We run crop trials on research farms and need a four-wheel electric rover that carries one person and our sensors over rough plots. We operate and repair the machines ourselves.

1. Carry one driver of up to 110 kg at up to 30 km/h, and work for four hours on a charge.
2. Use 48 V, like our chargers, with 4 kW of drive power. Climb short 25 % ramps laden.
3. On a 20° side slope, keep the driver within 10° of upright without any action on his part.
4. Keep all four tyres on the ground when one wheel crosses a 200 mm ridge.
5. Run in our wheel lines: 1,200 mm between tyre middles, tyres no wider than 100 mm. Turn within an 8 m circle on level ground.
6. Clear 180 mm under the body, standing level.
7. Fit our trailers: at most 2.4 m long, 1.45 m wide and 1.65 m high, and 250 kg empty.
8. Steer by hand or from our computer over CAN bus. The driver must be able to overrule the computer.
9. A stop by the driver, by a bystander or by radio must cut the drive and brake every wheel, also when power is lost.
10. Carry our kit: a depth camera (90 x 25 x 25 mm, two M3 screws 45 mm apart), a positioning receiver (220 x 180 x 38 mm, four M5 screws at 140 x 120 mm) and a computer (110 x 110 x 36 mm).
11. Work in rain, mud and dust.
12. Let our mechanics change a wheel without opening the body. Wearing parts should be standard catalogue sizes.
13. We will take about 100 a year. This is a middle-priced machine: price matters, but so do repair bills.

# The design

**What the ground asks for**

At the brief's limits the rover weighs 250 + 110 = 360 kg. Four wheels with their arms take about 22 kg each, so each corner carries some 68 kg. I size the structure for a 3 g bump: 68 x 3 x 9.81 = 2.0 kN a corner. Other cases are 47 N m at the steering column with the rover standing, and a driver who pulls on the steering wheel with 300 N.

**Keeping the driver upright**

1. *A hanging body.* A rigid chassis would lean the driver by the full 20°. A motor-levelled seat would meet the 10°, but adds a drive and sensors to repair. I hang the body (the nacelle) between two cross-beams that rock on one lengthwise axis, 720 mm high.

2. *Low battery.* The driver's mass centre is 30 mm above that axis: 110 x 0.03 = 3.3 kg m the wrong way. The 31 kg of cells lie about 335 mm below it and give 10.4 kg m back. To help further, each steering axis leans 7° toward the vehicle's middle, so a leg that swings inward lifts its load.

3. *Rock of ±27°.* Rubber-sleeved stays stop it. A 200 mm ridge under one wheel tilts its beam by asin(200/1,203) = 9.6°.

**Legs that steer, lean and spring**

4. *One leg per wheel.* Each swings on a steering axis at the beam's end. At its foot a knuckle tilts, and from that a sprung arm runs to the wheel. Push-pull cables lean the wheels by two thirds of the nacelle's lean. The steering axis leans 18° sideways and meets the ground about 17 mm to the side of the tyre's middle, so braking hardly twists the steering.

5. *Welded 6061 tube.* At 100 a year, sawn and bent box section needs only jigs. The weldments are not heat treated, so I allow 115 MPa beside a seam.
   - Beam, 50 x 50 x 7: 2.0 kN x 0.566 m / 15,200 mm³ = 74 MPa.
   - Rear leg's foot, 50 x 50 x 7: 2.0 kN x 0.62 m / 14,900 mm³ = 83 MPa. A 5 mm wall would bear 103, with little in hand.
   - Rear arm, 40 x 40 x 5, at the shock absorber: 2.0 kN x 0.365 m / 7,290 mm³ = 100 MPa.
   - Nacelle's rails, 50 x 25 x 8: with a 6 mm wall they might reach 117 MPa, so here 117 x 8,040 / 9,240 = 102 MPa.
   - Knuckle's tail, 64 x 40 solid, in shear beside its seams: 2.0 kN x 0.66 m / 24,800 mm³ = 53 MPa against 66. At 32 mm thick it would bear about 80.

6. *Bearings.* Beams turn on pairs of 32006 taper rollers, steering and tilt joints on 32004. They are catalogue sizes and take thrust both ways. Pins are 42CrMo4.

7. *Springs.* Bicycle-type air shock absorbers, 190 mm between eyes with 25 mm of stroke, give roughly 95 mm of wheel travel in front and 120 behind. The rear ones are pumped harder because their arms are longer, 605 against 475 mm.

**Steering four wheels from one column**

8. *All four wheels steer.* At full lock I estimate 20° on the inner wheels and 14° on the outer. Front steering alone would turn in 2 x 1.54 / sin 14° = 12.7 m, which fails. With both axles it is 2 x 0.77 / sin 14° = 6.4 m.

9. *Mechanical link to the rear.* A second servo could fall out of step and would leave the driver no hand control of the rear. Instead a 21-tooth pinion turns a 79-tooth wheel on the front hinge axis, and a 30 x 3 mm tube under the floor carries the motion back. If half the torque goes to the rear, it takes 47 x 79/21 / 2 = 88 N m and twists about 2°.

10. *Servo on the column.* It gives 18 N m rated, for steering while the rover rolls. Its peak of 50 N m would cover the 47 needed at a standstill, but is more than the driver could overrule, so it may not be used. It is back-drivable, so with it switched off the driver steers by hand.

**Drive and brakes at the wheels**

11. *Hub motors.* Shafts from a central motor would have to cross the rock, steering, tilt and suspension joints. Four gearless 1 kW motors avoid that, at the price of wheels that weigh about 18 kg each. Peak thrust is 4 x 85 / 0.3 = 1,130 N. A 25 % ramp asks for 3,530 x 0.243 + 106 rolling = 960 N.

12. *Cast wheels.* Four hundred wheels a year suit sand casting in A356; a die would not pay. Each wheel's bead seats, rotor seat and cover registers are milled in one clamping, so they run true together.

13. *Brakes held off by power.* Each wheel has a 170 mm disc. A spring applies all four calipers whenever the stop circuit opens or power fails.

**Power, electronics and lines**

14. *Battery.* Two modules hold 2 x 25.2 V x 80 Ah = 4.03 kWh, in a gasketed sheet box with a vent. Charging has its own fuse and works with the key off.

15. *Stop circuit.* Key, driver's button, nose button, two side buttons, radio stop, the computer's own stop contact, charging plug and battery fault contact lie in series. No two plugs on the interlock board are alike, so leads cannot be swapped.

16. *Pod on the cowl.* It holds the computer, converter and interlock board. The camera is screwed to its front, and the receiver sits on top under an acetal plate. The radio stop's own receiver sits there too, since sheet metal would shut out its signal. Either side of the pod carries a stop button. It sheds rain and drains along its lower edge.

17. *Lines.* Each motor cable and brake hose loops past every pivot. The loop from body to beam is about 300 mm long, where full lean asks for 245.

**Making**

- Sawn, bent, laser-cut and milled 6061 for frame, beams, legs and arms. Bearing seats are bored after welding, which would pull them out of true.
- Panels in laser-cut, bent 5052 sheet, powder coated.
- Pins, axles and column turned; gears hobbed; rear disc and levers laser-cut from S355.
- Bought: motor magnetics, tyres, bearings, shock absorbers, calipers, servo, brake actuator, seat, cells and controllers.

**Assembly and service**

1. Weld both hinge towers, then the nacelle; finish its bores and anodise it.
2. Fit belly sheet, controllers, battery, footboard and brake actuator.
3. Slide in the beams and pin them; hang legs, knuckles, arms and shock absorbers.
4. Fit the transfer shaft, toothed wheel, rear disc, links, column and rods.
5. Add seat, panels, pod and lamps.
6. Fit the wheels, lay the lines, bleed the brakes and test every stop.

To change a wheel, pull the plug on the arm, take out the caliper's two screws and undo the axle nut.

**Check against the brief**

1. 110 kg driver: not met until the plates at the shock absorbers have the metal, and the frame the proof load, asked for below. 30 km/h: met, at the motors' 265 rpm. Four hours holds only at an average of 1 kW with the pack fully used; to be tested.
2. 4 kW: met, 4 x 1 kW. 48 V: met, 50.4 V nominal, but the 14 cells charge to 14 x 4.2 = 58.8 V; the buyer must say whether the chargers give that. 25 % ramp: met at peak current, so for short climbs only. Rated torque holds about 10 %.
3. Within 10° of upright: to be tested; I estimate 6.5° with a 110 kg driver.
4. 200 mm ridge: met, 9.6° of 27°.
5. Wheel lines: met, 1,203 mm and 80 mm tyres. Turning circle: 6.4 m by estimate, to be tested.
6. Clearance: met, about 213 mm under the steering levers at full lock.
7. Size: met, 2,140 x 1,306 x 1,458 mm. Mass: about 234 kg by my item-by-item sum; to be weighed.
8. Hand steering: a 300 N pull gives 35 N m; what the rolling tyres ask for isn't shown and has to be worked out. Overruling: the servo resists with 18 / 0.117 = 154 N at the rim at its rated torque and about 430 N at its peak, so I order it with its own driver locked to the rated torque, by a limit that the computer cannot change. Of a 300 N pull that leaves the driver 146 N, or 17 N m, to turn the rolling tyres; to be tested. Computer steering: not possible at a standstill, where 18 N m falls short of the 47 needed; to be tested while rolling. At a standstill by hand, 47 N m means 400 N at the rim, more than the 300 N pull. Steering at a standstill is thus missed both ways: the gears need more reduction, unless the buyer can do without it.
9. Stops: met by the circuit and the spring for the driver's, the nose's and the side buttons and for lost power. How hard the spring brakes has still to be worked out, from its 40 bar and the calipers' pistons. Whoever presses the nose button stands in the rover's path, so the pod has a stop button on either side too. It is 975 mm up, above the front wheel: a bystander reaches some 440 mm in over the tyre, and nobody has to lean in between the wheels. The computer may hang, so the radio stop has a receiver of its own that opens the circuit, also when the signal is lost; to be tested.
10. Kit: met for the camera's holes (45 mm), the receiver's (140 x 120 mm) and the computer (36 mm high in 45). The acetal plate hangs on ears that the buyer's receiver may lack, so it needs its own posts.
11. Weather: to be tested. The controllers, stop buttons, key switch, throttle, brake levers' switches and lamps are specified without a sealing class and need one.
12. Wheel change: met. Catalogue wearing parts: met for bearings, bushes, tyres and shock absorbers; missed for brake discs, rubber buffers and steering gears, which are made to drawing. These must become catalogue parts, with their mountings altered to suit and the steering effort worked out again.
13. Price and repair bills: not costed; both must be before release.

Weak spots, all still open:
- The plates that hold the shock absorbers may peak near 160 MPa at one edge, against 115. They need more metal, within the 16 kg left under 250. How thick they can be before they meet the rails at full lean has to be worked out.
- The rails, the legs' feet and the knuckles hold by sums alone. Together with those plates they need a proof load.
- Full lock downhill and full lean cannot be had together; stops limit the pair. The lock left on a 20° slope has to be worked out and put to the buyer.

**Not yet fit to carry a driver**

The model that follows lacks these changes asked for above: the thicker plates at the shock absorbers, catalogue brake discs, buffers and steering gears, sealing classes for the parts named in check 11, posts for the acetal plate and, unless the buyer waives it, more steering reduction. All hold up its release, and so does the proof load.

design.py (build123d, millimetres) builds the pieces and their assembly, and ends with product, the parts list, where each made piece names the folder of its shop programs. Its other words: bodies: what moves as one, the first standing still; joins: how the copies of a body hold; joints: a tree, each at 0 in the pose drawn; flexible: thin and springy; stops: copies that meet at the end of a range; loops: pins that close a linkage; couples: gears, screws, belts and cables; rolls: how it runs on the floor; cables: drawn only; order: each copy with the way it comes from, and how far; show: about six seconds of the product at work; along: threaded on before the wire is fixed; carries: the load of its use; yearly: how many are made in a year; spec: the ratings, loads, sizes and flows of such a product; drives: what moves each axis; tools: tool points with their payload. Part 1 of 5:

FILE: design.py
from collections import defaultdict
from math import acos, asin, atan2, cos, degrees, hypot, radians, sin, tan

from build123d import *


def sind(angle):
    return sin(radians(angle))


def cosd(angle):
    return cos(radians(angle))


def tand(angle):
    return tan(radians(angle))


def polar(radius, angle):
    return radius * cosd(angle), radius * sind(angle)


# ---------------------------------------------------------------- sizes

# Layout: x forward, y to the left
WHEELBASE, TYRE_R, HINGE_Z, TRAIL = 1540, 300, 720, 65
BEAM_X = {"front": WHEELBASE / 2 + TRAIL, "rear": -WHEELBASE / 2 + TRAIL}
ROCK, LOCK, SWING = 27, 135, 21.5  # degrees each way at the beams and at the steering wheel, and inward at a leg
SKIN, PLATE, LUG, LEVER = 2, 8, 6, 12  # stock thicknesses
LEAD_IN, RELIEF = 0.5, 3  # all turned threads have a pitch of 1.5, and end in a relief
SEAT_GRIP = 0.035  # P7: a bearing's seat in aluminium is so much smaller than its outer ring, and in the hubs still grips at 85 C
CLEAR = {3: 3.4, 4: 4.5, 4.8: 5.5, 5: 5.5, 6: 6.6, 8: 9, 10: 11}
TAP_DRILL = {3: 2.5, 4: 3.3, 5: 4.2, 6: 5, 8: 6.8, 10: 8.5}
PILOT, PLATE_PILOT = 3.8, 2.2  # for 4.8 tapping screws in aluminium, and 2.9 in acetal

# Nacelle
RAIL_H, RAIL_W, RAIL_WALL, WALL = 50, 25, 8, 3
HALF_WIDTH, FLOOR_Z, NOSE_X = 165, 290, 943
RAIL_Y = HALF_WIDTH - RAIL_W / 2
INNER_WIDTH = 2 * (HALF_WIDTH - RAIL_W)
RAIL_R, RAIL_SLOPE, RAIL_TOP, RAIL_DROP = 155, 5.5, 305, 300
SKIN_R = RAIL_R + RAIL_H / 2
BEND_X, CHIN_Z = NOSE_X - SKIN_R, FLOOR_Z + SKIN_R
BROW_Z = CHIN_Z + RAIL_DROP
HOOP, HOOP_X, HOOP_TOP = 40, -520, 1458
HOOP_R, HOOP_FLARE, HOOP_TUCK, HOOP_UPPER, HOOP_LOWER = 155, 2.5, 6, 620, 359
HOOP_BAR_Z = {"foot": FLOOR_Z + RAIL_H / 2, "middle": 545, "upper": 745}
SILL_END = HOOP_X + HOOP / 2
FLOOR_BAR_X, FLOOR_BOLT_Y = (-400, 160, 250, 660), 110
CRUSH_D, CRUSH_HOLE, CRUSH_BORE = 12, 12.2, 8.5  # sleeves where a bolt passes through a hollow section
TOE_BAR_X, CHIN_BAR_Z, NOSE_BAR_Z, SEAM_ANGLE = 726.5, 405, 761, 3.5
SEAM_SCREW_Y = (-78, 0, 78)
SPINE_H, SPINE_L, SPINE_MITRE = 30, 118, 45  # the front spine is as wide as the post that stands on it, and is mitred to clear the belly
SEAT_LUG_X, SEAT_LUG_Y, SEAT_LUG, SEAT_BOLT_Z = (-260, 25), 152, (40, 100), (385, 422)

# Hinge towers, measured from the hinge axis
TOWER_GAP, POST_W, POST_TOP, TOWER_FOOT = 100, 50, -80, -260
TOWER_FACE = TOWER_GAP / 2 + PLATE
POST_FOOT = FLOOR_Z + RAIL_H
PROUD, FORK_PLAY, CUP_RELIEF = 1, 0.1, 3  # a cone stands proud of its sleeve, and bears straight on the fork that its pin draws shut
BEAM, BEAM_WALL, HUB, HUB_L, HUB_CORNER = 50, 7, 70, TOWER_GAP - 2 * PROUD - FORK_PLAY, 6
STAY_D, BUFFER_D, BUFFER_L, BUFFER_REACH = 20, 30, 50, 85
STAY_AT = polar(hypot(BUFFER_REACH, (BEAM + BUFFER_D) / 2), ROCK + degrees(atan2((BEAM + BUFFER_D) / 2, BUFFER_REACH)))
B6204, B6205 = (20, 47, 14), (25, 52, 15)  # bore, outside, width
B32004, B32006 = (20, 42, 15, 12), (30, 55, 17, 13)  # taper rollers, back to back: bore, outside, width, width of the cup
HINGE_SPACER_D, PIVOT_SPACER_D = 36, 26
HUB_BORE, SLEEVE_BORE = HINGE_SPACER_D + 1, PIVOT_SPACER_D + 1  # keep the spacers in line with the bearings until the pin comes
RELIEF_D = {B32006: 49, B32004: 37}  # behind a cup, clear of the rollers' cage
HINGE_PIN_D, HINGE_BORE, HINGE_HEAD, HINGE_FLATS, HINGE_PIN_END = 30, 30.05, (42, 6), 36, -80.3

# Steering gear
MODULE, PINION_TEETH, WHEEL_TEETH, BACKLASH = 2, 21, 79, 0.1
GEAR_CENTRES = MODULE * (PINION_TEETH + WHEEL_TEETH) / 2
DISC_LOCK = LOCK * PINION_TEETH / WHEEL_TEETH
SPINDLE_D, SPINDLE_SQUARE, SPINDLE_THREAD, PINION_D = 20, 16, 18, 14
THICK_WASHER = {6: (17, 3, 6.4), 10: (28, 4, 10.5)}  # DIN 6340: outside, thickness, bore
SMALL_BUSH, LARGE_BUSH, WIDE_BUSH = (14, 16, 12, 22, 1), (20, 23, 21.5, 30, 1.5), (30, 34, 26, 42, 2)  # bore, outside, length, flange and its thickness
BUSH_PLAY = 0.04
DISC_FACE, TOP_LEVER_FACE = -82, 65.7
ROD_PIN, CRANK = (21, 50), 64  # each rod's pin is set toward its own wheel, so that the inner wheel steers further and all four roll round one centre
LOCK_POST_R, LOCK_POST_D, LOCK_POST_THREAD, LOCK_NOSE, LOCK_PLAY = 45, 24, 16, 12, 0.5
LOCK_POST_L, LOCK_POST_SEAT, LOCK_POST_FLATS = -DISC_FACE - TOWER_FACE - 1, 12, 22
REAR_DISC_D = 160
BALL_W, BALL_SPACER, ROD_END_REACH, ROD_D, ROD_THREAD = 14, 4, 32, 16, 24
BALL_OFF = BALL_SPACER + BALL_W / 2
SHAFT_Z, SHAFT_D, SHAFT_WALL, SHAFT_DOWEL, DOWEL_GRIP, HANGER_W = 265, 30, 3, (6, 45), 0.03, 50
LEVER_HUB = {"Top lever": (20, 22, 17), "Shaft lever": (23, 25, 20)}  # behind the axis, half width, corner
SHAFT_ENDS = (BEAM_X["rear"] - TOP_LEVER_FACE - LEVER, BEAM_X["front"] + DISC_FACE)
HANGER_X = (SHAFT_ENDS[0] + LEVER + WIDE_BUSH[4] + PLATE / 2, FLOOR_BAR_X[1], SHAFT_ENDS[1] - LEVER - WIDE_BUSH[4] - 0.5 - PLATE / 2)
SHAFT_L = SHAFT_ENDS[1] - SHAFT_ENDS[0] + LEVER
SHAFT_PIN = SHAFT_L / 2 - LEVER
CARDAN_X, CARDAN_D, CARDAN_HALF, CARDAN_BORE, CARDAN_PIN, CARDAN_PIN_D = -130, 28, 30, 16, 22, 5

# Column and controls
COLUMN_RISE, COLUMN_D, COLUMN_L = 9, 20, 535  # measured from the universal joint
COLUMN_TUBE, COLUMN_TUBE_D = (45, 144), 32
DASH_AT, DASH_T, DASH_TOP, DASH_BOTTOM, DASH_BAR = 135, 5, 104, -56, 25
DASH_SCREW_Y, DASH_HOLE = (-110, -40, 40, 110), 9  # wide for M6, so that the column is lined up with the pinion before the dash is tightened
SWITCHES, PANEL_HOLE = {"Stop button": (100, 28), "Key switch": (76, -16)}, 22.3  # to the right of the column and above it
STEERING_WHEEL_D, GRIP_D, WHEEL_DISH, WHEEL_PIN = 262, 28, 20, 30
SERVO_FLANGE, SERVO_NECK, SERVO_HEAD, SERVO_OUTPUT, SERVO_PIN = (106, 14), 60, (90, 46, 110), (40, 20), 261  # across and along; the column passes through it, and the column tube is its pilot
SERVO_RISE, SERVO_GEARBOX, SERVO_MOTOR, SERVO_GLANDS = 11, (58, 108), (56, 175), (70, 92)  # its motor lies crosswise under the left rail: across, and out to
SERVO_SCREWS = [polar(45, 45 + 90 * k) for k in range(4)]
ACTUATOR, ACTUATOR_MOTOR, ACTUATOR_AT, ACTUATOR_FOOT, ACTUATOR_SCREWS = (100, 56, 70), (56, 85), (650, 490), 6, (62, 86)  # the brakes' actuator, between the driver's feet
ACTUATOR_BAR_L = BEAM_X["front"] - TOWER_FACE - ACTUATOR_AT[0] + 10

# Legs
KINGPIN_Y, KINGPIN_RISE, KINGPIN_LEAN = 342, 25, 18
# Each steering axis also leans toward the vehicle's middle. A leg that swings inward as the nacelle leans then lifts its wheel's load, which helps the
# pendulum and centres the steering at both axles
CASTER = 7
LEG, LEG_WALL, LEG_CORNER, LEG_R, LEG_BEND, LEG_UPPER, LEG_LOWER = 50, 7, 4, 150, 58, 300, 553
LEG_SPLAY = degrees(asin(tand(KINGPIN_LEAN) / tand(LEG_BEND)))  # puts the tilt axis in the wheel's plane
LEG_TANGENT = LEG_R * tand(LEG_BEND / 2)
SLEEVE_D, SLEEVE_L, HEAD_TAIL, HEAD_BLANK, HEAD_EDGE = 56, 64, 44, 52, 2
HEAD_SLOPE = degrees(asin(sind(CASTER) * cosd(LEG_SPLAY)))  # of the thigh, against the head
STOP_AT, STOP_TAPER = 20, SWING - degrees(atan2(tand(LEG_SPLAY), cosd(CASTER)))  # the head's flank lies flat on the clevis's throat when the leg has swung in by SWING
SHIN_BUFFER, SHIN_BUFFER_T, SHIN_BUFFER_Z = ((100, 0), (114, 53, 4), (127, 53, 4), (160, 28, 40), (200, 10, 4), (200, 0)), 20, -11  # up the shin and out from it; meets the rail if the driver steers hard downhill at nearly full lean
FORK_GAP, EAR, CLEVIS_W, CLEVIS_THROAT = SLEEVE_L + 2 * PROUD + FORK_PLAY, 12, 64, 35
CLEVIS_BACK = 16  # the ears twist it when their wheel brakes or meets a step
FORK = FORK_GAP + 2 * EAR
PIN_D, PIN_HEAD, PIN_THREAD, PIN_SOCKET, PIN_WASHER = 20, (32, 7), 27, 10, (30, 3, 17)
HOUSING_IN, HOUSING_OUT, HOUSING_TOP, HOUSING_BOTTOM, HOUSING_ROOF, HOUSING_WALL = 28, 42, 52, 40, 12, 11
BOSS_AT, BOSS_D, BOSS_H, BOSS_MITRE = 100, 38, 20, 12
GUARD_SCREWS, GUARD_KICK, GUARD_KICK_R, GUARD_FLAT = (40, 190, 330), 18, 60, 25

# Knuckles, couplings and swing arms
TAIL_T, TAIL_DROP, ARM_INSET, KNUCKLE_THREAD = 40, 16, 100, 23
TAIL_MIDDLE, TAIL_KNEE, CHEEK_BOTTOM = -24, 40, -60
CHEEK_GAP, ARM_PIVOT, SHOCK_TOP = 61.4, (60, -TAIL_DROP), (57, 114)  # along and square to the tilt axis
HORN_THROAT, HORN_BREAST = (36, 17, 32), (116, 24, 60)  # corners and their radii: a cheek's horn widens forward to its root, since the shin swings past its back
TAIL_L = ARM_INSET + CHEEK_GAP / 2 + PLATE + 4
COUPLING_EYE, COUPLING_BALL_W, COUPLING_ROD, WASHER = (42, -82), 12, 215, 1.6  # the wheels lean by two thirds of the nacelle's lean, which the pendulum can carry
GUIDE_BLOCK, GUIDE_PLAY, GUIDE_NOSE, GUIDE_L, GUIDE_STUD = 22.5, 0.15, 60, 80, 10
BRACKET_W, BRACKET_L, BEAM_GUIDE, LEG_GUIDE = 40, 56, (230, -62), (-17, 194)
GUIDE_OFF = GUIDE_BLOCK / 2 + GUIDE_PLAY
GUIDE_ANGLE, GUIDE_ANGLE_AT = (40, 50), 10  # wide and high: it roofs the guide on the shin, out of the rail's way
LEG_GUIDE_Z = LUG + GUIDE_OFF - LEG / 2 - GUIDE_ANGLE[1]
ARM, ARM_WALL, ARM_BOSS_D, PIVOT_BOSS_L = 40, 5, 48, 57
SHOCK_FOOT = (240, 42)  # along and above the arm
SHOCK_OPEN, SHOCK_STROKE = 190, 25  # metric bicycle shock absorber 190 x 40, with a travel spacer that keeps the tyre off the beam
SHOCK_PLAY = 0.6  # lets its upper mounting sleeve in between the welded cheeks, whose horns the bolt then draws onto it

# Wheels and hub motors, z outboard from the wheel's middle
BEAD_R, FLANGE_R, RIM_IN, RIM_OUT, WELL_R, WELL = 203, 217, 27.5, 32, 195, 7  # rim MT 16 x 2.15
HUMP_R, HUMP = BEAD_R + 0.8, (12, 16)  # flat humps keep the tubeless tyre's beads on their seats
TYRE_W, TREAD_BLOCKS, SPOKES, SPOKE_W, SPOKE_DEPTH, SPOKE_SWEEP = 80, 48, 18, 7, 10, 11
RING_BORE, RING_R, RING_HALF, VALVE_ANGLE, VALVE_D = 105, 121, 25, 19, 8.3  # rim hole of a TR430 valve
RING_FACE, RING_MOUTH, RING_LIP, OUTER_R, OUTER_SCREW_R = 36, 86, 9, 100, 92
COVER_R, COVER_T, COVER_SPIGOT, COVER_SCREW_R, COVER_SCREWS = 117, 6, 3, 111.5, 8
OUTER_FACE, INNER_FACE, BADGE_R, BADGE_RING, BADGE_H = 48, 40, 20, 28, 3
OUTER_FLANGE, CROWN_R, CROWN_SLOPE, CROWN_ROUND = 41, 86, 60, 10  # the outer cover rises from its screws' flange in a rounded shoulder
OUTER_BEARING_Z, INNER_BEARING_Z, SEAL = 26, 33, (30, 47, 7)
CIRCLIP, CIRCLIP_LAND, FLOAT = (55, 2, 2.15), 2.35, 0.5  # DIN 472 52 x 2 holds the inner bearing, which locates the wheel; the outer one floats on the axle
DISC_SEAT, DISC_PILOT, DISC_D, DISC_T, DISC_SCREW_R, DISC_SCREWS = 58, 30, 170, 3, 38, 6
STATOR_BORE, STATOR_R, STACK, ROTOR_W, SLOTS, MAGNETS, AIR_GAP = 70, 96, 35, 43.5, 48, 46, 0.7
ROTOR_STEP, ROTOR_PIN, ROTOR_NOTCH = 98, (4, 12), 4  # two pins drive the wheel when it is hot and lets go of the rotor
ROTOR_PINS = [(side * (RING_BORE - 2.6), 0) for side in (-1, 1)]
CARRIER_WEB, CARRIER_HUB, CARRIER_SEAT, CARRIER_FLANGE = (4.5, 12.5), (22, 25), 30, (73, -20)
CARRIER_WINDOW, CARRIER_WINDOWS = 25, [polar(44, 36 + 72 * k) for k in range(5)]
AXLE_D, AXLE_COLLAR, AXLE_THREAD, AXLE_BORE, AXLE_BORE_L, AXLE_BOSS = 25, 33, 17, 13, 125, (68, 124)
AXLE_SHANK, INNER_JOURNAL, OUTER_JOURNAL = AXLE_D - 0.04, AXLE_D - 0.01, B6204[0] - 0.02
KEY, KEYSEAT, KEYWAY = (8, 7), 4, 3.3  # DIN 6885
AXLE_KEYS = ((-96, 32), (15, 18))  # middle and length
LEAD_SLOT = (-16, 12, 30)  # middle, width, length
HALL_BOARD, HALL_AT, HALL_HOLES, BOARD_T, BOARD_POST = (26, 56), 42, 46, 1.6, 8
CALIPER_ANGLE, CALIPER_BOLTS, CALIPER_PLAY = 60, (96, 24), 1.5  # its opposed pistons bring the pads up to the disc wherever that runs in the slot
CALIPER_BRACKET_T, CALIPER_BRACKET_FOOT, CALIPER_OVERHANG = 12, (30, 115), 6  # the bracket stands on the arm, and is welded along its back and under its overhang
CALIPER_FACE = ARM_INSET - ARM / 2 - CALIPER_OVERHANG
MOTOR_SOCKET, MOTOR_SOCKET_AT = (22, 36, 13), 163  # across, long, height of its axis; so far from the axle, so that a wheel comes off with a short lead

# Panels and lamps
SEAM_Z, COWL_Z, SEAM_GAP = 474, 740, 0.5
NOSE_SCREW_Z, COWL_SCREW_Z, CHIN_SCREW_ANGLES, FLOOR_SCREW_X = (495, 638), 766, (SEAM_ANGLE, 45), (560, -470)  # no screw goes into the rails where they bend most
COWL_SCREW_AT = 60
SOCKET_Z, SOCKET_HOLE, SOCKET_SCREWS, BUTTON_Y, BUTTON_Z, BUTTON_HOLE = 624, 40, 42, 82, 636, 19
LAMP_PLATE_T, LAMP_STUD, LAMP_WAIST, CAP_HOLE = 6, 18, 75, 34
HEADLAMP_Y, HEADLAMP_LOBE, INDICATOR_Y = 298, 62, 426
HEADLAMP, SIGNAL_LAMP = (88, 38, 70), (66, 14, 62)  # across, deep, lens
HEADLAMP_FLANGE, HEADLAMP_BACK, HEADLAMP_SCREWS = (120, 6), 14, [polar(53, 45 + 90 * k) for k in range(4)]
REAR_LAMP_FACE = BEAM / 2 + LAMP_PLATE_T
REAR_LAMPS, REAR_LOBE = ((300, 108), (380, 92)), 34
REFLECTOR_Z, MIRROR_AT, MIRROR = 865, 85, (-6, 160, 125)
FOOTREST, FOOTREST_D = (640, 392), 25  # keeps the toes behind the drop link
FOOTREST_WASHER, RAIL_PLUG, SHAFT_PLUG = (30, 1.5, 8.4), (3, 12), (2, 7)
FOOTBOARD_X, FOOTBOARD_W, FOOTBOARD_T, FOOTBOARD_EDGE, FOOTBOARD_POST = (228, 700), INNER_WIDTH - 2, 4, 26, 50  # over the controllers and their leads
FOOTBOARD_POSTS = [(x, side * FLOOR_BOLT_Y) for x in FLOOR_BAR_X[2:] for side in (-1, 1)]  # they are the nuts of the controller plate's bolts
FOOT_GUARD_SCREWS = ((600, 315), (700, 315), (BEND_X + polar(RAIL_R, -55)[0], CHIN_Z + polar(RAIL_R, -55)[1]), (BEND_X + polar(RAIL_R, -14)[0], CHIN_Z + polar(RAIL_R, -14)[1]))
POD, POD_POSTS = (325, 2 * HALF_WIDTH, 47), ((62, 128), (280, 128))
POD_X = POD[0] / 2
CAMERA, CAMERA_SCREWS, CAMERA_UP = (90, 25, 25), 45, 26
RECEIVER, RECEIVER_AT, RECEIVER_SCREWS = (220, 180, 38), 215, (70, 60)
RADIO_STOP, RADIO_STOP_AT, SIDE_STOP = (60, 100, 30), 44, (302, 24)  # a receiver on the pod's roof, and a stop button in either side: along and up
TOP_PLATE, TOP_PLATE_AT, TOP_PLATE_END_R, TOP_PLATE_EDGE = (660, 300, 10), 225, 95, 4

# Seat: middle of the cushion, edge of the bolster and half width, from the headrest down; then its pads
SEAT_ROWS = [((-499, 1254), (-496, 1255), 40), ((-487, 1236), (-478, 1239), 76), ((-466, 1185), (-452, 1190), 100), ((-438, 1115), (-422, 1121), 128), ((-421, 1072), (-402, 1079), 172),
             ((-406, 1035), (-382, 1044), 203), ((-368, 930), (-330, 944), 212), ((-329, 820), (-272, 841), 220), ((-291, 712), (-212, 748), 227), ((-258, 620), (-166, 688), 230),
             ((-212, 556), (-128, 655), 230), ((-130, 536), (-78, 630), 230), ((0, 536), (8, 604), 228), ((140, 548), (138, 590), 224), ((240, 558), (239, 578), 216), ((272, 552), (274, 562), 190)]
SEAT_SHELL, SEAT_BASE_Z, SEAT_SCREW_X, SEAT_SCREW_Y = 36, 495, 90, 128
BACK_PADS, BASE_PADS, PAD_W = ((-400, 1028), (-249, 600), 4), ((-150, 535), (235, 558), 3), 90
SEAT_BRACKET_L, SEAT_BRACKET_T = 350, 4
BELT_ROW, BELT_W, BELT_DROP = 11, 48, 105

# Battery and electrics
BATTERY_W, BATTERY_H, BATTERY_FOOT = 274, 155, 22
FOAM, FOAM_FITTED = 3, 2  # gasket and pads are squeezed by a third
BATTERY_L = FLOOR_BAR_X[1] - FLOOR_BAR_X[0] + 2 * BATTERY_FOOT
BATTERY_END = BATTERY_L / 2 - 2 * BATTERY_FOOT - PLATE / 2
END_SCREW_Z, LID_END, LID_LIP = (35, 85, 135), BATTERY_END + 8, 12
BATTERY_RIM, RIM_SCREW_Y, RIM_SCREW_X, RIM_NOTCH = 155.5, 149.5, (-250, -125, 0, 125, 250), (26, 7)  # the notch lets the belt's bolt pass as the seat goes in
CLINCH = (6, 8, 0.8)  # barrel, head and its height: the standoffs in the tray's flanges stop the lid at the gasket's squeeze
BATTERY_UNITS = {"Cell module": ((190, 256, 132), ((-154, 0), (38, 0))), "Battery manager": ((90, 70, 24), ((195, 92),)), "Contactor": ((66, 60, 62), ((180, -88),)), "Main fuse": ((36, 84, 30), ((165, 2),)),
                 "Converter fuse": ((24, 50, 20), ((215, 0),)), "Charging fuse": ((24, 50, 20), ((232, -88),))}
GASKET_SIDE, GASKET_END = 8, 16  # wide on the tray's flanges and on the end plates
GLAND_SEALS = {25: (7, (-4, 4)), 16: (4, (-2.5, 2.5))}  # by thread: the cables that its seal grips, and their places
BATTERY_PORTS = {"power": (-70, 100, 25), "signal": (60, 100, 16), "charging": (-38, 55, 16), "switch": (0, 95, 22.3), "vent": (105, 65, 16)}
CONTROLLER, CONTROLLER_AT, CONTROLLER_PLATE_T = (150, 96, 46), ((365, 80), (545, 80)), 5
CONTROLLER_SOCKETS, PLUG_L = {"motor": (0, 13, 18), "supply": (0, 34, 18), "left": (30, 30, 12), "right": (-30, 30, 12)}, 16
BUS_BLOCK, BUS_AT = (90, 40, 32), 380
POD_UNITS = {"Converter": ((74, 74, 30), (85, -75)), "Computer": ((110, 110, 36), (205, -72))}
INTERLOCK, INTERLOCK_AT, INTERLOCK_HOLES, POD_PORT = (160, 66), (125, 84), (150, 56), (228, 22, 32)
MICRO_FIT, NANO_FIT = 3, 2.5  # pitches of its plugs: Micro-Fit in two rows, Nano-Fit in one. No two plugs are alike, so that no leads can be swapped
INTERLOCK_PLUGS = {"stop": (-63, MICRO_FIT, 2), "key": (-50.5, NANO_FIT, 4), "battery": (-37, MICRO_FIT, 3), "actuators": (-21, NANO_FIT, 6), "drives": (-3.5, MICRO_FIT, 4),
                   "throttle": (16, MICRO_FIT, 5), "nose": (39, MICRO_FIT, 6), "rear lamps": (60.5, NANO_FIT, 7)}  # along its near edge, series, and pins in a row
INTERLOCK_END_PLUGS = {"supply": (-1, MICRO_FIT, 1), "computer": (1, NANO_FIT, 5)}  # in the middle of either end
INTERLOCK_STOPS_PLUG = (NANO_FIT, 8)  # in the middle of its far edge, for the radio stop and the side buttons
CLIP, MOTOR_CABLE, HOSE, TEE_Z = (14, 26, 14), 10, 5, 420
POST_CLIP_Z, LID_CLIP_X, LID_CLIP_Y, SHIN_CLIP_Z = -262, (-320, 80), 112, 7


# ---------------------------------------------------------------- frames


class Frame:
    """An origin and three directions. The frames of two corners are mirror images, so left-handed."""

    def __init__(self, origin=(0, 0, 0), x=(1, 0, 0), y=(0, 1, 0), z=(0, 0, 1)):
        self.origin, self.x, self.y, self.z = Vector(origin), Vector(x), Vector(y), Vector(z)
        self.mirrored = self.x.cross(self.y).dot(self.z) < 0

    def way(self, a, b, c):
        return self.x * a + self.y * b + self.z * c

    def point(self, a=0, b=0, c=0):
        return self.origin + self.way(a, b, c)

    def local(self, point):
        return Vector(*((point - self.origin).dot(axis) for axis in (self.x, self.y, self.z)))

    def sub(self, origin=(0, 0, 0), x=(1, 0, 0), z=(0, 0, 1)):
        x, z = Vector(x).normalized(), Vector(z).normalized()
        return Frame(self.point(*origin), self.way(*x), self.way(*z.cross(x)), self.way(*z))

    def turned(self, angle, origin=(0, 0, 0)):
        return self.sub(origin, (*polar(1, angle), 0))

    def at(self, a=0, b=0, c=0, flat=False):
        """Seats a piece that is symmetric about its XZ plane or, if flat, about its XY plane."""
        return Plane(self.point(a, b, c), self.x, -self.z if flat and self.mirrored else self.z).location


def along(point, way, across=None):
    """Seats a round piece with its z along way."""
    return Plane(origin=point, x_dir=across, z_dir=way).location


def course(start, heading, moves, offset=0):
    """A bent centre line in the XY plane, or a parallel to its left. A move is a length or (angle, radius)."""
    point, edges = Vector(start) + Vector(polar(offset, heading + 90)), []
    for move in moves:
        if isinstance(move, tuple):
            angle, radius = move
            side = 1 if angle > 0 else -1
            radius -= side * offset
            centre = point + Vector(polar(radius, heading + 90 * side))
            middle, end = (centre + Vector(polar(radius, heading - 90 * side + angle * part)) for part in (0.5, 1))
            edges.append(Edge.make_three_point_arc(point, middle, end))
            heading += angle
        else:
            end = point + Vector(polar(move, heading))
            edges.append(Edge.make_line(point, end))
        point = end
    return edges


RAIL_START = Vector(BEND_X, BROW_Z) + Vector(polar(RAIL_R, 90 - RAIL_SLOPE)) - Vector(polar(RAIL_TOP, -RAIL_SLOPE))
RAIL_COURSE = (RAIL_START, -RAIL_SLOPE, [RAIL_TOP, (RAIL_SLOPE - 90, RAIL_R), RAIL_DROP, (-90, RAIL_R), BEND_X - SILL_END])
COWL_COURSE = (RAIL_START, -RAIL_SLOPE, [RAIL_TOP, (RAIL_SLOPE - 90, RAIL_R), BROW_Z - COWL_Z])
BELLY_COURSE = ((BEND_X + RAIL_R, SEAM_Z), -90, [SEAM_Z - CHIN_Z, (-90, RAIL_R), BEND_X - SILL_END])
HOOP_SIDE = course((0, HOOP_TOP - HOOP / 2), 0, [(HOOP_FLARE - 90, HOOP_R), HOOP_UPPER, (-HOOP_FLARE - HOOP_TUCK, HOOP_R), HOOP_LOWER])
HOOP_KNEE = (HOOP_FLARE + HOOP_TUCK, HOOP_R)
HOOP_COURSE = (HOOP_SIDE[-1] @ 1, 90 - HOOP_TUCK, [HOOP_LOWER, HOOP_KNEE, HOOP_UPPER, (180 - 2 * HOOP_FLARE, HOOP_R), HOOP_UPPER, HOOP_KNEE, HOOP_LOWER])
LEG_COURSE = ((HEAD_TAIL, 0), 0, [LEG_UPPER - LEG_TANGENT - HEAD_TAIL, (-LEG_BEND, LEG_R), LEG_LOWER - LEG_TANGENT - HOUSING_TOP])

WORLD = Frame()
SIDE = WORLD.sub(z=(0, -1, 0))  # x forward, y up
ENDS = {"front": WORLD.sub((BEAM_X["front"], 0, HINGE_Z)), "rear": WORLD.turned(180, (BEAM_X["rear"], 0, HINGE_Z))}  # x outward
DECK = WORLD.sub((RAIL_START.X, 0, RAIL_START.Y), (cosd(RAIL_SLOPE), 0, -sind(RAIL_SLOPE)), (sind(RAIL_SLOPE), 0, cosd(RAIL_SLOPE))).sub((0, 0, RAIL_H / 2 + SKIN))  # on the cowl
COLUMN = ENDS["front"].sub((CARDAN_X, 0, GEAR_CENTRES), (0, -1, 0), (-cosd(COLUMN_RISE), 0, sind(COLUMN_RISE)))  # z toward the driver, y up
DASH_FACE = COLUMN.sub((0, 0, DASH_AT + DASH_T))
SHELF = WORLD.sub((0, 0, FLOOR_Z + RAIL_W + CONTROLLER_PLATE_T))
BRAKE_TEES = {end: frame.point(-TOWER_GAP / 2 - 7, 0, TEE_Z - HINGE_Z) for end, frame in ENDS.items()}  # on the towers' posts
BRAKE_UNIT = WORLD.sub((ACTUATOR_AT[0], 0, ACTUATOR_AT[1]))
FOOTBOARD = SHELF.sub((0, 0, FOOTBOARD_POST + FOOTBOARD_T))  # on its top
BATTERY = WORLD.sub(((FLOOR_BAR_X[0] + FLOOR_BAR_X[1]) / 2, 0, FLOOR_Z + RAIL_W + FOAM_FITTED))


def hoop_side(z):
    """Middle and lean of the hoop's left side at height z."""
    edge, lean = (HOOP_SIDE[1], -HOOP_FLARE) if z > (HOOP_SIDE[1] @ 1).Y else (HOOP_SIDE[3], HOOP_TUCK)
    return (edge @ 0).X + (z - (edge @ 0).Y) * tand(lean), lean


class Corner:
    """The frames of one leg, from the beam out to the wheel."""

    def __init__(self, end, side):
        self.end, self.name = end, f"{end} {side}"
        self.beam = Frame(ENDS[end].origin, ENDS[end].x, (0, 1 if side == "left" else -1, 0))  # x and y outward
        x, y = CONTROLLER_AT[end == "front"]
        self.controller = Frame(SHELF.point(x, y * self.beam.y.Y), self.beam.x, self.beam.y)  # its sockets look along x
        mitre = self.beam.sub((0, KINGPIN_Y, KINGPIN_RISE), (0, *polar(1, KINGPIN_LEAN)), (0, *polar(1, 90 + KINGPIN_LEAN)))
        self.kingpin = mitre.sub(z=(0, *polar(1, 90 - CASTER)))
        self.leg = mitre.turned(90 - LEG_SPLAY)  # x along the thigh
        self.head = self.kingpin.turned(90 - SWING + STOP_TAPER)
        self.leg_side = self.leg.sub(z=(0, -1, 0))  # z outboard
        foot = Vector(LEG_UPPER, 0) + Vector(polar(LEG_LOWER, -LEG_BEND))
        self.housing = self.leg_side.sub(foot, (0, 0, 1), (*polar(1, -90 - LEG_BEND), 0))  # y up the shin, z the tilt axis
        self.knuckle = self.housing.sub(x=self.housing.local(self.housing.origin + self.beam.y))  # x outboard
        self.cheek = self.knuckle.sub((-ARM_INSET, 0, 0), (0, 0, 1), (-1, 0, 0))  # z inboard
        pivot = self.cheek.point(*ARM_PIVOT)
        axle = Vector(BEAM_X[end] - TRAIL, pivot.Y, TYRE_R)
        self.arm_length = (axle - pivot).length
        self.arm = self.cheek.sub((*ARM_PIVOT, 0), self.cheek.local(axle) - Vector(ARM_PIVOT))
        self.axle = self.arm.sub((self.arm_length, 0, -ARM_INSET), (-1, 0, 0), (0, 0, -1))  # z outboard, x toward the pivot
        self.wheel = self.axle.sub(x=self.axle.local(self.axle.origin + Vector(0, 0, 1)))
        self.boss = self.leg.sub((BOSS_AT, 0, LEG / 2), (0, *polar(1, BOSS_MITRE)), (0, *polar(1, 90 + BOSS_MITRE)))
        self.rod_inner = self.beam.point(DISC_FACE - LEVER - BALL_OFF, *ROD_PIN)
        self.rod_outer = self.boss.point(0, 0, BOSS_H + BALL_OFF)
        self.shock_top, self.shock_foot = self.cheek.point(*SHOCK_TOP), self.arm.point(*SHOCK_FOOT)

    def arm_swing(self, shock_length):
        """How far the arm has risen when its shock absorber is so long."""
        top, foot = self.shock_top - self.arm.origin, self.shock_foot - self.arm.origin
        return top.get_angle(foot) - degrees(acos((top.length**2 + foot.length**2 - shock_length**2) / (2 * top.length * foot.length)))


CORNERS = [Corner(end, side) for end in ENDS for side in ("left", "right")]
ARM_LENGTH = {c.end: c.arm_length for c in CORNERS}
STEERING_ROD_L = round((CORNERS[0].rod_outer - CORNERS[0].rod_inner).length) - 2 * ROD_END_REACH
LINK_L = HINGE_Z - SHAFT_Z - 2 * ROD_END_REACH
REAR_SPINE_L = HOOP_X - HOOP / 2 - HANGER_X[0] + PLATE / 2
TIE_L = HOOP_X - HOOP / 2 - BEAM_X["rear"] - TOWER_FACE
BEAM_L = KINGPIN_Y - (CLEVIS_THROAT + CLEVIS_BACK - KINGPIN_RISE * sind(KINGPIN_LEAN)) / cosd(KINGPIN_LEAN) - HUB / 2
MIN, MAX = (Align.CENTER, Align.CENTER, Align.MIN), (Align.CENTER, Align.CENTER, Align.MAX)


# ---------------------------------------------------------------- sketches that several pieces share


def half_section(*points, lead_ins=()):
    """The half outline (r, z) of a round piece, with a lead-in at the numbered corners; a third number rounds its corner."""
    with BuildSketch(Plane.XZ) as sketch:
        Polygon(*[point[:2] for point in points], align=None)
        for point in points:
            if len(point) == 3:
                fillet(sketch.vertices().sort_by_distance(point[:2])[0], point[2])
        if lead_ins:
            chamfer([sketch.vertices().sort_by_distance(points[k])[0] for k in lead_ins], LEAD_IN)
    return sketch.sketch


def threaded(d, end, shoulder):
    """Part of a half outline: a thread from its chamfered end to the relief at its shoulder."""
    way, root = 1 if shoulder > end else -1, d / 2 - 1.1
    return [(root, end), (d / 2, end + way * 1.1), (d / 2, shoulder - way * RELIEF), (root, shoulder - way * RELIEF), (root, shoulder)]


def outline(*corners, plane=Plane.XY):
    """A polygon; a third number rounds its corner."""
    with BuildSketch(plane) as sketch:
        Polygon(*[corner[:2] for corner in corners], align=None)
        for corner in corners:
            if len(corner) == 3:
                fillet(sketch.vertices().sort_by_distance(corner[:2])[0], corner[2])
    if sketch.sketch.faces()[0].normal_at().dot(plane.z_dir) < 0:
        return outline(*corners[::-1], plane=plane)
    return sketch.sketch


def both_sides(*corners):
    """Corners of the right half, and their mirror images."""
    return [*corners, *[(-x, *rest) for x, *rest in corners[::-1]]]


def four(x, y):
    return [(sx * x, sy * y) for sx in (1, -1) for sy in (1, -1)]


def box_section(width, height, wall, corner=0, plane=Plane.XY):
    with BuildSketch(plane) as sketch:
        RectangleRounded(width, height, corner) if corner else Rectangle(width, height)
        inner = (width - 2 * wall, height - 2 * wall)
        RectangleRounded(*inner, corner - wall, mode=Mode.SUBTRACT) if corner > wall else Rectangle(*inner, mode=Mode.SUBTRACT)
    return sketch.sketch


def band(path, near, far):
    """The side view of a bent sheet that lies between two parallels of a course."""
    one, other = course(*path, near), course(*path, far)
    return Face(Wire([*one, *other, Edge.make_line(one[0] @ 0, other[0] @ 0), Edge.make_line(one[-1] @ 1, other[-1] @ 1)]))


def station(path, move, distance, offset):
    """A plane on a course: x along it, z to its left."""
    edge = course(*path, offset)[move]
    ahead = edge % (distance / edge.length)
    return Plane(edge @ (distance / edge.length), ahead, (-ahead.Y, ahead.X, 0))


def bore_edges(builder, d):
    """The rims of the bores of this diameter, from the lowest up."""
    return builder.edges().filter_by(GeomType.CIRCLE).filter_by(lambda edge: edge.is_closed and abs(2 * edge.radius - d) < 0.001).sort_by(Axis.Z)


def square_hole():
    """Fits the square on a steering spindle."""
    with BuildSketch() as sketch:
        Rectangle(SPINDLE_SQUARE, SPINDLE_SQUARE)
    return sketch.sketch


def gear_outline(teeth, plane):
    """Involute teeth, 20 degrees, with a tooth on +x."""
    pitch = MODULE * teeth / 2
    base, root, tip = pitch * cosd(20), pitch - 1.25 * MODULE, pitch + MODULE

    def half_angle(r):
        roll = (max(r, base) ** 2 / base**2 - 1) ** 0.5
        return 90 / teeth + degrees(tand(20) - radians(20) - roll + atan2(roll, 1) - BACKLASH / 2 / pitch)

    start = max(base, root)
    flank = [start, (start + tip) / 2 - 0.3, tip]
    edges = []
    for k in range(teeth):
        middle = 360 * k / teeth
        for side in (-1, 1):
            edges.append(Edge.make_three_point_arc(*[polar(r, middle + side * half_angle(r)) for r in flank]))
            if root < base:
                edges.append(Edge.make_line(*[polar(r, middle + side * half_angle(r)) for r in (root, base)]))
        edges.append(Edge.make_three_point_arc(*[polar(tip, middle + side * half_angle(tip)) for side in (-1, 0, 1)]))
        edges.append(Edge.make_three_point_arc(*[polar(root, middle + 180 / teeth + side * (180 / teeth - half_angle(root))) for side in (-1, 0, 1)]))
    return plane * Face(Wire.combine(edges)[0])


# Screws that go into the rails, as planes whose z points out of the metal (x forward, y up, as the rail lies)
def rail_screws(offset):
    outer = course(*RAIL_COURSE, offset)
    return {
        "cowl": [station(RAIL_COURSE, 0, COWL_SCREW_AT, offset), station(RAIL_COURSE, 2, BROW_Z - COWL_SCREW_Z, offset)],
        "nose": [station(RAIL_COURSE, 2, BROW_Z - z, offset) for z in NOSE_SCREW_Z],
        "lamp": [station(RAIL_COURSE, 2, BROW_Z - HINGE_Z, offset)],
        "belly": [station(RAIL_COURSE, 3, outer[3].length * angle / 90, offset) for angle in CHIN_SCREW_ANGLES] + [station(RAIL_COURSE, 4, BEND_X - x, offset) for x in FLOOR_SCREW_X],
    }


def beside(planes, offsets):
    return [Plane(plane.origin + Vector(0, 0, z), plane.x_dir, plane.z_dir) for plane in planes for z in offsets]


# ---------------------------------------------------------------- nacelle frame


def make_rail():
    path = Wire(course(*RAIL_COURSE))
    with BuildPart() as rail:
        sweep(box_section(RAIL_W, RAIL_H, RAIL_WALL, plane=Plane(path @ 0, (0, 0, 1), path % 0)), path)
        with Locations(*[plane for group in rail_screws(RAIL_H / 2).values() for plane in group]):
            Hole(PILOT / 2, 2 * RAIL_WALL)
        with Locations(*FOOT_GUARD_SCREWS):
            Hole(PILOT / 2)
        with Locations(station(RAIL_COURSE, 0, MIRROR_AT, 0).origin):
            Hole(CRUSH_HOLE / 2)
    return rail.part


def make_hoop():
    path = Wire(course(*HOOP_COURSE))
    with BuildPart() as hoop:
        sweep(box_section(HOOP, HOOP, WALL, 3, Plane(path @ 0, (0, 0, 1), path % 0)), path)
    return hoop.part


def make_box_tube(width, height, length, wall=WALL, mitres=(0, 0), holes=(), hole_d=0, through=True):
    """Along z, about its middle. The mitres tilt the ends about y; the holes run along x."""
    with BuildPart() as tube:
        extrude(box_section(width, height, wall), length / 2 + width, both=True)
        for end, mitre in zip((-1, 1), mitres):
            split(bisect_by=Plane((0, 0, end * length / 2), z_dir=(end * sind(mitre), 0, -end * cosd(mitre))))
        if holes:
            with Locations(*[Plane((width / 2, 0, z), z_dir=(1, 0, 0)) for z in holes]):
                Hole(hole_d / 2, width + 1 if through else 2 * wall)
    return tube.part


def hoop_bar(level):
    y, lean = hoop_side(HOOP_BAR_Z[level])
    return dict(width=RAIL_H if level == "foot" else HOOP, height=HOOP, length=2 * (y - HOOP / 2 / cosd(lean)), mitres=(-lean, lean))


POST_L = HINGE_Z + POST_TOP - POST_FOOT
TUBES = {
    "Floor bar": dict(width=RAIL_W, height=RAIL_H, length=INNER_WIDTH, holes=(-FLOOR_BOLT_Y, FLOOR_BOLT_Y), hole_d=CRUSH_HOLE),
    "Toe bar": dict(width=RAIL_H, height=RAIL_W, length=INNER_WIDTH),
    "Nose bar": dict(width=RAIL_W, height=RAIL_H, length=INNER_WIDTH),
    "Seam bar": dict(width=DASH_BAR, height=DASH_BAR, length=INNER_WIDTH, holes=SEAM_SCREW_Y, hole_d=PILOT, through=False),
    "Hoop foot bar": hoop_bar("foot"),
    "Hoop middle bar": hoop_bar("middle"),
    "Hoop upper bar": hoop_bar("upper"),
    "Front spine": dict(width=SPINE_H, height=POST_W, length=SPINE_L, mitres=(0, SPINE_MITRE)),
    "Rear spine": dict(width=RAIL_H, height=POST_W, length=REAR_SPINE_L),
    "Tower tie": dict(width=HOOP, height=30, length=TIE_L),
    "Tower post": dict(width=TOWER_GAP, height=POST_W, length=POST_L, holes=(TEE_Z - 15 - POST_FOOT - POST_L / 2, 8 - POST_L / 2), hole_d=PILOT, through=False),  # the brake tee's screw, and a drain
    "Half beam": dict(width=BEAM, height=BEAM, length=BEAM_L, wall=BEAM_WALL, mitres=(0, -KINGPIN_LEAN)),
}


def make_tapped_bar(length, holes):
    with BuildPart() as bar:
        Box(DASH_BAR, DASH_BAR, length)
        with Locations(*[Plane((DASH_BAR / 2, 0, z), z_dir=(1, 0, 0)) for z in holes]):
            Cylinder(3, 13, align=MAX, mode=Mode.SUBTRACT)  # M6
            Cylinder(TAP_DRILL[6] / 2, 17, align=MAX, mode=Mode.SUBTRACT)
    return bar.part


ACTUATOR_BAR_X = BEAM_X["front"] - TOWER_FACE - ACTUATOR_BAR_L / 2
ACTUATOR_HOLES = [ACTUATOR_AT[0] + x - ACTUATOR_BAR_X for x in ACTUATOR_SCREWS]


def make_hinge_plate():
    with BuildPart() as plate:
        extrude(outline(*both_sides((20, TOWER_FOOT, 4), (20, -150, 30), (62, -112, 12), (62, -78, 12), (42, -62, 20), (42, 46, 12), (74, 62, 12), (74, 92, 15), (22, 124, 20))), PLATE / 2, both=True)
        Hole(HINGE_BORE / 2)
        chamfer(bore_edges(plate, HINGE_BORE)[-1], LEAD_IN)
        with Locations((0, GEAR_CENTRES)):
            Hole(SMALL_BUSH[1] / 2)
        with Locations(*both_sides(STAY_AT, COUPLING_EYE)):
            Hole(CLEAR[8] / 2)
        with BuildSketch():  # the steering's lock stop
            SlotArc(Edge.make_three_point_arc(*[polar(LOCK_POST_R, -90 + side * (DISC_LOCK - degrees(LOCK_PLAY / LOCK_POST_R))) for side in (-1, 0, 1)]), LOCK_NOSE + 2 * LOCK_PLAY)
        extrude(amount=PLATE, both=True, mode=Mode.SUBTRACT)
    return plate.part


def make_shaft_hanger():
    with BuildPart() as hanger:
        half = HANGER_W / 2
        extrude(outline(*both_sides((half, -half, half - 1), (half, FLOOR_Z - SHAFT_Z))), PLATE / 2, both=True)
        Hole(WIDE_BUSH[1] / 2)
    return hanger.part


def make_seat_lug():
    with BuildPart() as lug:
        extrude(outline(*both_sides((SEAT_LUG[0] / 2, 0), (SEAT_LUG[0] / 2, SEAT_LUG[1], 10))), PLATE / 2, both=True)
        with Locations(*[(0, z - POST_FOOT) for z in SEAT_BOLT_Z]):
            Hole(4)  # M8
    return lug.part


def make_round(d, length, bore=0, tap=0, depth=0):
    """A length of bar or tube on z = 0, perhaps tapped at both ends."""
    with BuildPart() as bar:
        Cylinder(d / 2, length, align=MIN)
        if bore:
            Hole(bore / 2)
        if tap:
            with Locations(Plane.XY.offset(length), Plane((0, 0, 0), z_dir=(0, 0, -1))):
                Cylinder(tap / 2, depth, align=MAX, mode=Mode.SUBTRACT)
                Cylinder(TAP_DRILL[tap] / 2, depth + 5, align=MAX, mode=Mode.SUBTRACT)
    return bar.part


ROUNDS = {
    "Stay": dict(d=STAY_D, length=TOWER_GAP, tap=8, depth=18),
    "Footrest": dict(d=FOOTREST_D, length=2 * HALF_WIDTH, tap=8, depth=18),
    "Steering rod": dict(d=ROD_D, length=STEERING_ROD_L, tap=10, depth=ROD_THREAD),
    "Drop link": dict(d=ROD_D, length=LINK_L, tap=10, depth=ROD_THREAD),
    "Rock buffer": dict(d=BUFFER_D, length=BUFFER_L, bore=0.97 * STAY_D),
    "Hinge spacer": dict(d=HINGE_SPACER_D, length=HUB_L + 2 * (PROUD - B32006[2]), bore=30.2),  # both spacers are faced to take the play out of their bearings
    "Pivot spacer": dict(d=PIVOT_SPACER_D, length=SLEEVE_L + 2 * (PROUD - B32004[2]), bore=20.25),
    "Arm sleeve": dict(d=WIDE_BUSH[0] - BUSH_PLAY, length=CHEEK_GAP - FORK_PLAY, bore=20.25),  # the cheeks are clamped on it, and the arm's bushes turn on it
    "Seal sleeve": dict(d=SEAL[0], length=AXLE_BOSS[0] - INNER_BEARING_Z - B6205[2], bore=AXLE_D + 0.05),
    "Ball spacer": dict(d=15, length=BALL_SPACER, bore=10.2),
    "Knuckle spacer": dict(d=15, length=-LEG_GUIDE_Z - SLEEVE_L / 2 - COUPLING_BALL_W / 2, bore=8.2),
    "Spindle collar": dict(d=30, length=LEVER - 1, bore=SPINDLE_D),
    "Crush tube": dict(d=CRUSH_D, length=RAIL_W, bore=CRUSH_BORE),
    "Long crush tube": dict(d=CRUSH_D, length=RAIL_W + FOAM_FITTED, bore=CRUSH_BORE),
    "Hub ring": dict(d=2 * BADGE_RING, length=BADGE_H + 0.5, bore=2 * BADGE_R - 0.08),
}


# ---------------------------------------------------------------- beams and steering gear


def bearing_seats(length, bearing, bore):
    """The bore of a sleeve with a taper roller bearing in each end."""
    half, seat, relief = length / 2, (bearing[1] - SEAT_GRIP) / 2, RELIEF_D[bearing] / 2
    floor = half + PROUD - bearing[2]
    upper = [(bore / 2, floor - CUP_RELIEF), (relief, floor - CUP_RELIEF), (relief, floor), (seat, floor), (seat, half - LEAD_IN), (seat + LEAD_IN, half), (0, half)]
    return half_section(*[(r, -z) for r, z in upper[::-1]], *upper)


def make_beam_hub():
    with BuildPart() as hub:
        with BuildSketch():
            RectangleRounded(HUB, HUB, HUB_CORNER)
        extrude(amount=HUB_L / 2, both=True)
        revolve(bearing_seats(HUB_L, B32006, HUB_BORE), Axis.Z, mode=Mode.SUBTRACT)
    return hub.part


def make_clevis():
    with BuildPart() as clevis:
        with BuildSketch():
            Circle(CLEVIS_W / 2)
            Rectangle(CLEVIS_THROAT + CLEVIS_BACK, CLEVIS_W, align=(Align.MAX, Align.CENTER))
        extrude(amount=FORK / 2, both=True)
        extrude(outline((-CLEVIS_THROAT, -FORK_GAP / 2, 4), (CLEVIS_W, -FORK_GAP / 2), (CLEVIS_W, FORK_GAP / 2), (-CLEVIS_THROAT, FORK_GAP / 2, 4), plane=Plane.XZ), CLEVIS_W, both=True, mode=Mode.SUBTRACT)
        Hole(PIN_D / 2)
        chamfer(bore_edges(clevis, PIN_D)[::3], LEAD_IN)
    return clevis.part


def make_guide_bracket():
    with BuildPart() as bracket:
        extrude(outline((-14, -14, 12), (BRACKET_L, -BRACKET_W / 2, 2), (BRACKET_L, BRACKET_W / 2, 2), (-14, 14, 12)), LUG / 2, both=True)
        Hole(GUIDE_STUD / 2)
    return bracket.part


def make_guide_angle():
    """Along z; its heel lies on the axis, its roof along x and its standing leg along y."""
    wide, high = GUIDE_ANGLE
    with BuildPart() as angle:
        extrude(outline((0, 0), (wide, 0), (wide, LUG), (LUG, LUG), (LUG, high), (0, high)), BRACKET_W / 2, both=True)
        with Locations(Plane((GUIDE_ANGLE_AT - LEG_GUIDE[0], 0, 0), z_dir=(0, -1, 0))):
            Hole(GUIDE_STUD / 2, LUG)
    return angle.part

def make_rear_lamp_bracket():
    (y1, z1), (y2, z2) = REAR_LAMPS
    with BuildPart() as bracket:
        with BuildSketch():
            add(outline((256, -5, 5), (290, -5, 5), (270, 59, 5), (345, 84, 5), (y2, z2 - 10), (y2, z2 + 12), (y1, z1 + 15), (272, z1 - 4), (248, 60, 20)))  # arches over the clevis
            with Locations(*REAR_LAMPS):
                Circle(REAR_LOBE)
        extrude(amount=LAMP_PLATE_T / 2, both=True)
        with Locations(*REAR_LAMPS):
            Hole(CLEAR[8] / 2)
    return bracket.part


def make_hinge_pin():
    r, bore, head, end = HINGE_PIN_D / 2 - 0.01, LARGE_BUSH[1] / 2, TOWER_FACE + HINGE_HEAD[1], HINGE_PIN_END
    with BuildPart() as pin:
        revolve(half_section((bore, end), *threaded(HINGE_PIN_D, end, 2 - TOWER_FACE), (r, 2 - TOWER_FACE), (r, TOWER_FACE), (HINGE_HEAD[0] / 2, TOWER_FACE), (HINGE_HEAD[0] / 2, head), (bore, head), lead_ins=(6, 9)), Axis.Z)  # M30 x 1.5
        with Locations((0, 0, TOWER_FACE)), PolarLocations(HINGE_FLATS / 2, 2):  # for a spanner, while the nut is tightened
            Box(HINGE_HEAD[1], *HINGE_HEAD, align=(Align.MIN, Align.CENTER, Align.MIN), mode=Mode.SUBTRACT)
    return pin.part


def make_spindle():
    r, inner, outer = (SPINDLE_D - BUSH_PLAY) / 2, DISC_FACE, TOP_LEVER_FACE
    low, high = inner - LEVER + 1, outer + LEVER - 1
    with BuildPart() as spindle:
        revolve(half_section((0, low - SPINDLE_THREAD), *threaded(10, low - SPINDLE_THREAD, low), (r, low), (r, high),
                             *threaded(10, high + SPINDLE_THREAD, high)[::-1], (0, high + SPINDLE_THREAD), lead_ins=(6, 7)), Axis.Z)  # M10 at both ends
        for a, b in ((low, inner), (outer, high)):
            with Locations((0, 0, a)), PolarLocations((SPINDLE_SQUARE - BUSH_PLAY) / 2, 4):
                Box(SPINDLE_D, SPINDLE_D, b - a, align=(Align.MIN, Align.CENTER, Align.MIN), mode=Mode.SUBTRACT)
    return spindle.part


def make_lock_post():
    """Its shoulder stands on the toothed wheel at z = 0; its nose runs in the hinge plate's slot."""
    r, seat, end, top = LOCK_POST_D / 2, LOCK_POST_SEAT / 2 - 0.02, 1 - LEVER - LOCK_POST_THREAD, LOCK_POST_L + PLATE
    with BuildPart() as post:
        revolve(half_section((0, end), *threaded(10, end, 1 - LEVER), (seat, 1 - LEVER), (seat, 0), (r, 0), (r, LOCK_POST_L), (LOCK_NOSE / 2, LOCK_POST_L), (LOCK_NOSE / 2, top), (0, top), lead_ins=(6, 9, 11)), Axis.Z)  # M10
        with Locations((0, 0, LOCK_POST_L / 2)), PolarLocations(LOCK_POST_FLATS / 2, 2):  # for a spanner
            Box(r, 2 * r, 12, align=(Align.MIN, Align.CENTER, Align.CENTER), mode=Mode.SUBTRACT)
    return post.part


DISC_WINDOW, DISC_WINDOWS = 27, [polar(45, angle) for angle in (26, 154, 206, 334)]


def make_toothed_wheel():
    with BuildPart() as wheel:
        extrude(gear_outline(WHEEL_TEETH, Plane.XY), LEVER / 2, both=True)
        extrude(square_hole(), LEVER, both=True, mode=Mode.SUBTRACT)
        with Locations(*both_sides(ROD_PIN), (-CRANK, 0)):
            Hole(5)  # M10
        with Locations((0, -LOCK_POST_R)):
            Hole(LOCK_POST_SEAT / 2)
        with Locations(*DISC_WINDOWS):
            Hole(DISC_WINDOW / 2)
    return wheel.part


def make_rear_disc():
    with BuildPart() as disc:
        Cylinder(REAR_DISC_D / 2, LEVER)
        extrude(square_hole(), LEVER, both=True, mode=Mode.SUBTRACT)
        with Locations(*both_sides(ROD_PIN)):
            Hole(5)  # M10
        with Locations(*DISC_WINDOWS):
            Hole(DISC_WINDOW / 2)
    return disc.part


def lever_outline(back, half, corner):
    return outline((-back, -half, corner), (CRANK + 13, -12, 11), (CRANK + 13, 12, 11), (-back, half, corner))


def make_top_lever():
    with BuildPart() as lever:
        extrude(lever_outline(*LEVER_HUB["Top lever"]), LEVER / 2, both=True)
        extrude(square_hole(), LEVER, both=True, mode=Mode.SUBTRACT)
        with Locations((CRANK, 0)):
            Hole(5)  # M10
    return lever.part


def make_shaft_lever():
    with BuildPart() as lever:
        extrude(lever_outline(*LEVER_HUB["Shaft lever"]), LEVER / 2, both=True)
        Hole((SHAFT_D + BUSH_PLAY) / 2)
        with Locations((CRANK, 0)):
            Hole(5)  # M10
        with Locations(Plane.XZ):
            Hole((SHAFT_DOWEL[0] - DOWEL_GRIP) / 2)
    return lever.part


def make_transfer_shaft():
    with BuildPart() as shaft:
        Cylinder(SHAFT_D / 2, SHAFT_L)
        Hole(SHAFT_D / 2 - SHAFT_WALL)
        with Locations(*[Plane((0, 0, end * SHAFT_PIN), z_dir=(1, 0, 0)) for end in (-1, 1)]):
            Hole((SHAFT_DOWEL[0] - DOWEL_GRIP) / 2)
    return shaft.part


PINION_FACE = (DISC_FACE - LEVER - 1, DISC_FACE + 1)
PINION_END = CARDAN_X + CARDAN_HALF - CARDAN_BORE + 0.5
PINION_COLLAR, PINION_NECK, PINION_THREAD = -TOWER_FACE - SMALL_BUSH[4] - 0.1, TOWER_FACE + SMALL_BUSH[4] + 0.2, 16


def make_pinion():
    r, collar, neck, top = (PINION_D - BUSH_PLAY) / 2, PINION_COLLAR, PINION_NECK, PINION_NECK + PINION_THREAD
    with BuildPart() as pinion:
        revolve(half_section((0, PINION_END), (r, PINION_END), (r, PINION_FACE[0]), (13, PINION_FACE[0]), (13, PINION_FACE[1]), (11, PINION_FACE[1] + 2), (11, collar), (r, collar), (r, neck),
                             *threaded(10, top, neck)[::-1], (0, top), lead_ins=(1, 8)), Axis.Z)  # M10
        extrude(gear_outline(PINION_TEETH, Plane.XY.offset(PINION_FACE[0])), PINION_FACE[1] - PINION_FACE[0], dir=(0, 0, 1))
        with Locations(Plane((0, 0, CARDAN_X + CARDAN_PIN), z_dir=(1, 0, 0))):
            Hole(CARDAN_PIN_D / 2)
    return pinion.part


def make_column():
    r, end, start = (COLUMN_D - BUSH_PLAY) / 2, (PINION_D - BUSH_PLAY) / 2, CARDAN_HALF - CARDAN_BORE + 0.5
    with BuildPart() as column:
        revolve(half_section((0, start), (end, start), (end, CARDAN_HALF), (r, CARDAN_HALF), (r, COLUMN_L), (0, COLUMN_L), lead_ins=(1, 4)), Axis.Z)
        with Locations(Plane((0, 0, CARDAN_PIN), z_dir=(1, 0, 0))):
            Hole(CARDAN_PIN_D / 2)
        with Locations(*[Plane((0, 0, z), z_dir=(1, 0, 0)) for z in (SERVO_PIN, COLUMN_L - WHEEL_PIN)]):
            Hole(3)  # cross pins of the servo and the steering wheel
    return column.part


def make_column_tube():
    length, seat = COLUMN_TUBE[1] - COLUMN_TUBE[0], LARGE_BUSH[1] / 2
    with BuildPart() as tube:
        revolve(half_section((seat, 0), (COLUMN_TUBE_D / 2, 0), (COLUMN_TUBE_D / 2, length), (seat, length), (seat, length - 22), (11, length - 22), (11, 22), (seat, 22)), Axis.Z)
    return tube.part


def make_dash():
    with BuildPart() as dash:
        extrude(outline(*both_sides((45, DASH_BOTTOM, 40), (INNER_WIDTH / 2 - 6, -2, 15), (INNER_WIDTH / 2 - 6, DASH_TOP, 5))), DASH_T)
        Hole(COLUMN_TUBE_D / 2 + 0.1)
        with Locations(*SWITCHES.values()):
            Hole(PANEL_HOLE / 2)
        with Locations(*[(y, DASH_TOP - DASH_BAR / 2) for y in DASH_SCREW_Y]):
            Hole(DASH_HOLE / 2)
        with Locations(*SERVO_SCREWS):
            Hole(CLEAR[5] / 2)
    return dash.part


# ---------------------------------------------------------------- legs, knuckles and swing arms


def make_leg_tube():
    path = Wire(course(*LEG_COURSE))
    with BuildPart() as leg:
        sweep(box_section(LEG, LEG, LEG_WALL, LEG_CORNER, Plane(path @ 0, (0, 0, 1), path % 0)), path)
        with Locations(*[station(LEG_COURSE, 2, s, -LEG / 2) for s in GUARD_SCREWS]):
            Hole(PILOT / 2, 2 * LEG_WALL)
    return leg.part


def make_head_blank():
    """Round behind the steering axis; its two flanks are the leg's stop faces, one for either hand."""
    start, end = [(x, (CLEVIS_THROAT - x * sind(STOP_TAPER)) / cosd(STOP_TAPER)) for x in (STOP_AT, HEAD_BLANK)]
    half = [end, start, polar(SLEEVE_D / 2, degrees(atan2(start[1], start[0]) + acos(SLEEVE_D / 2 / hypot(*start))))]
    with BuildPart() as blank:
        with BuildSketch():
            Circle(SLEEVE_D / 2)
            add(outline(*half, *[(x, -y) for x, y in half[::-1]]))
        extrude(amount=SLEEVE_L / 2, both=True)
        chamfer(blank.edges().filter_by(Plane.XY), HEAD_EDGE)
    return blank.part


def make_leg_head():
    thigh = Vector(cosd(HEAD_SLOPE), 0, sind(HEAD_SLOPE))
    with BuildPart() as head:
        add(make_head_blank())
        split(bisect_by=Plane(thigh * HEAD_TAIL, z_dir=-thigh))
        revolve(bearing_seats(SLEEVE_L, B32004, SLEEVE_BORE), Axis.Z, mode=Mode.SUBTRACT)
    return head.part
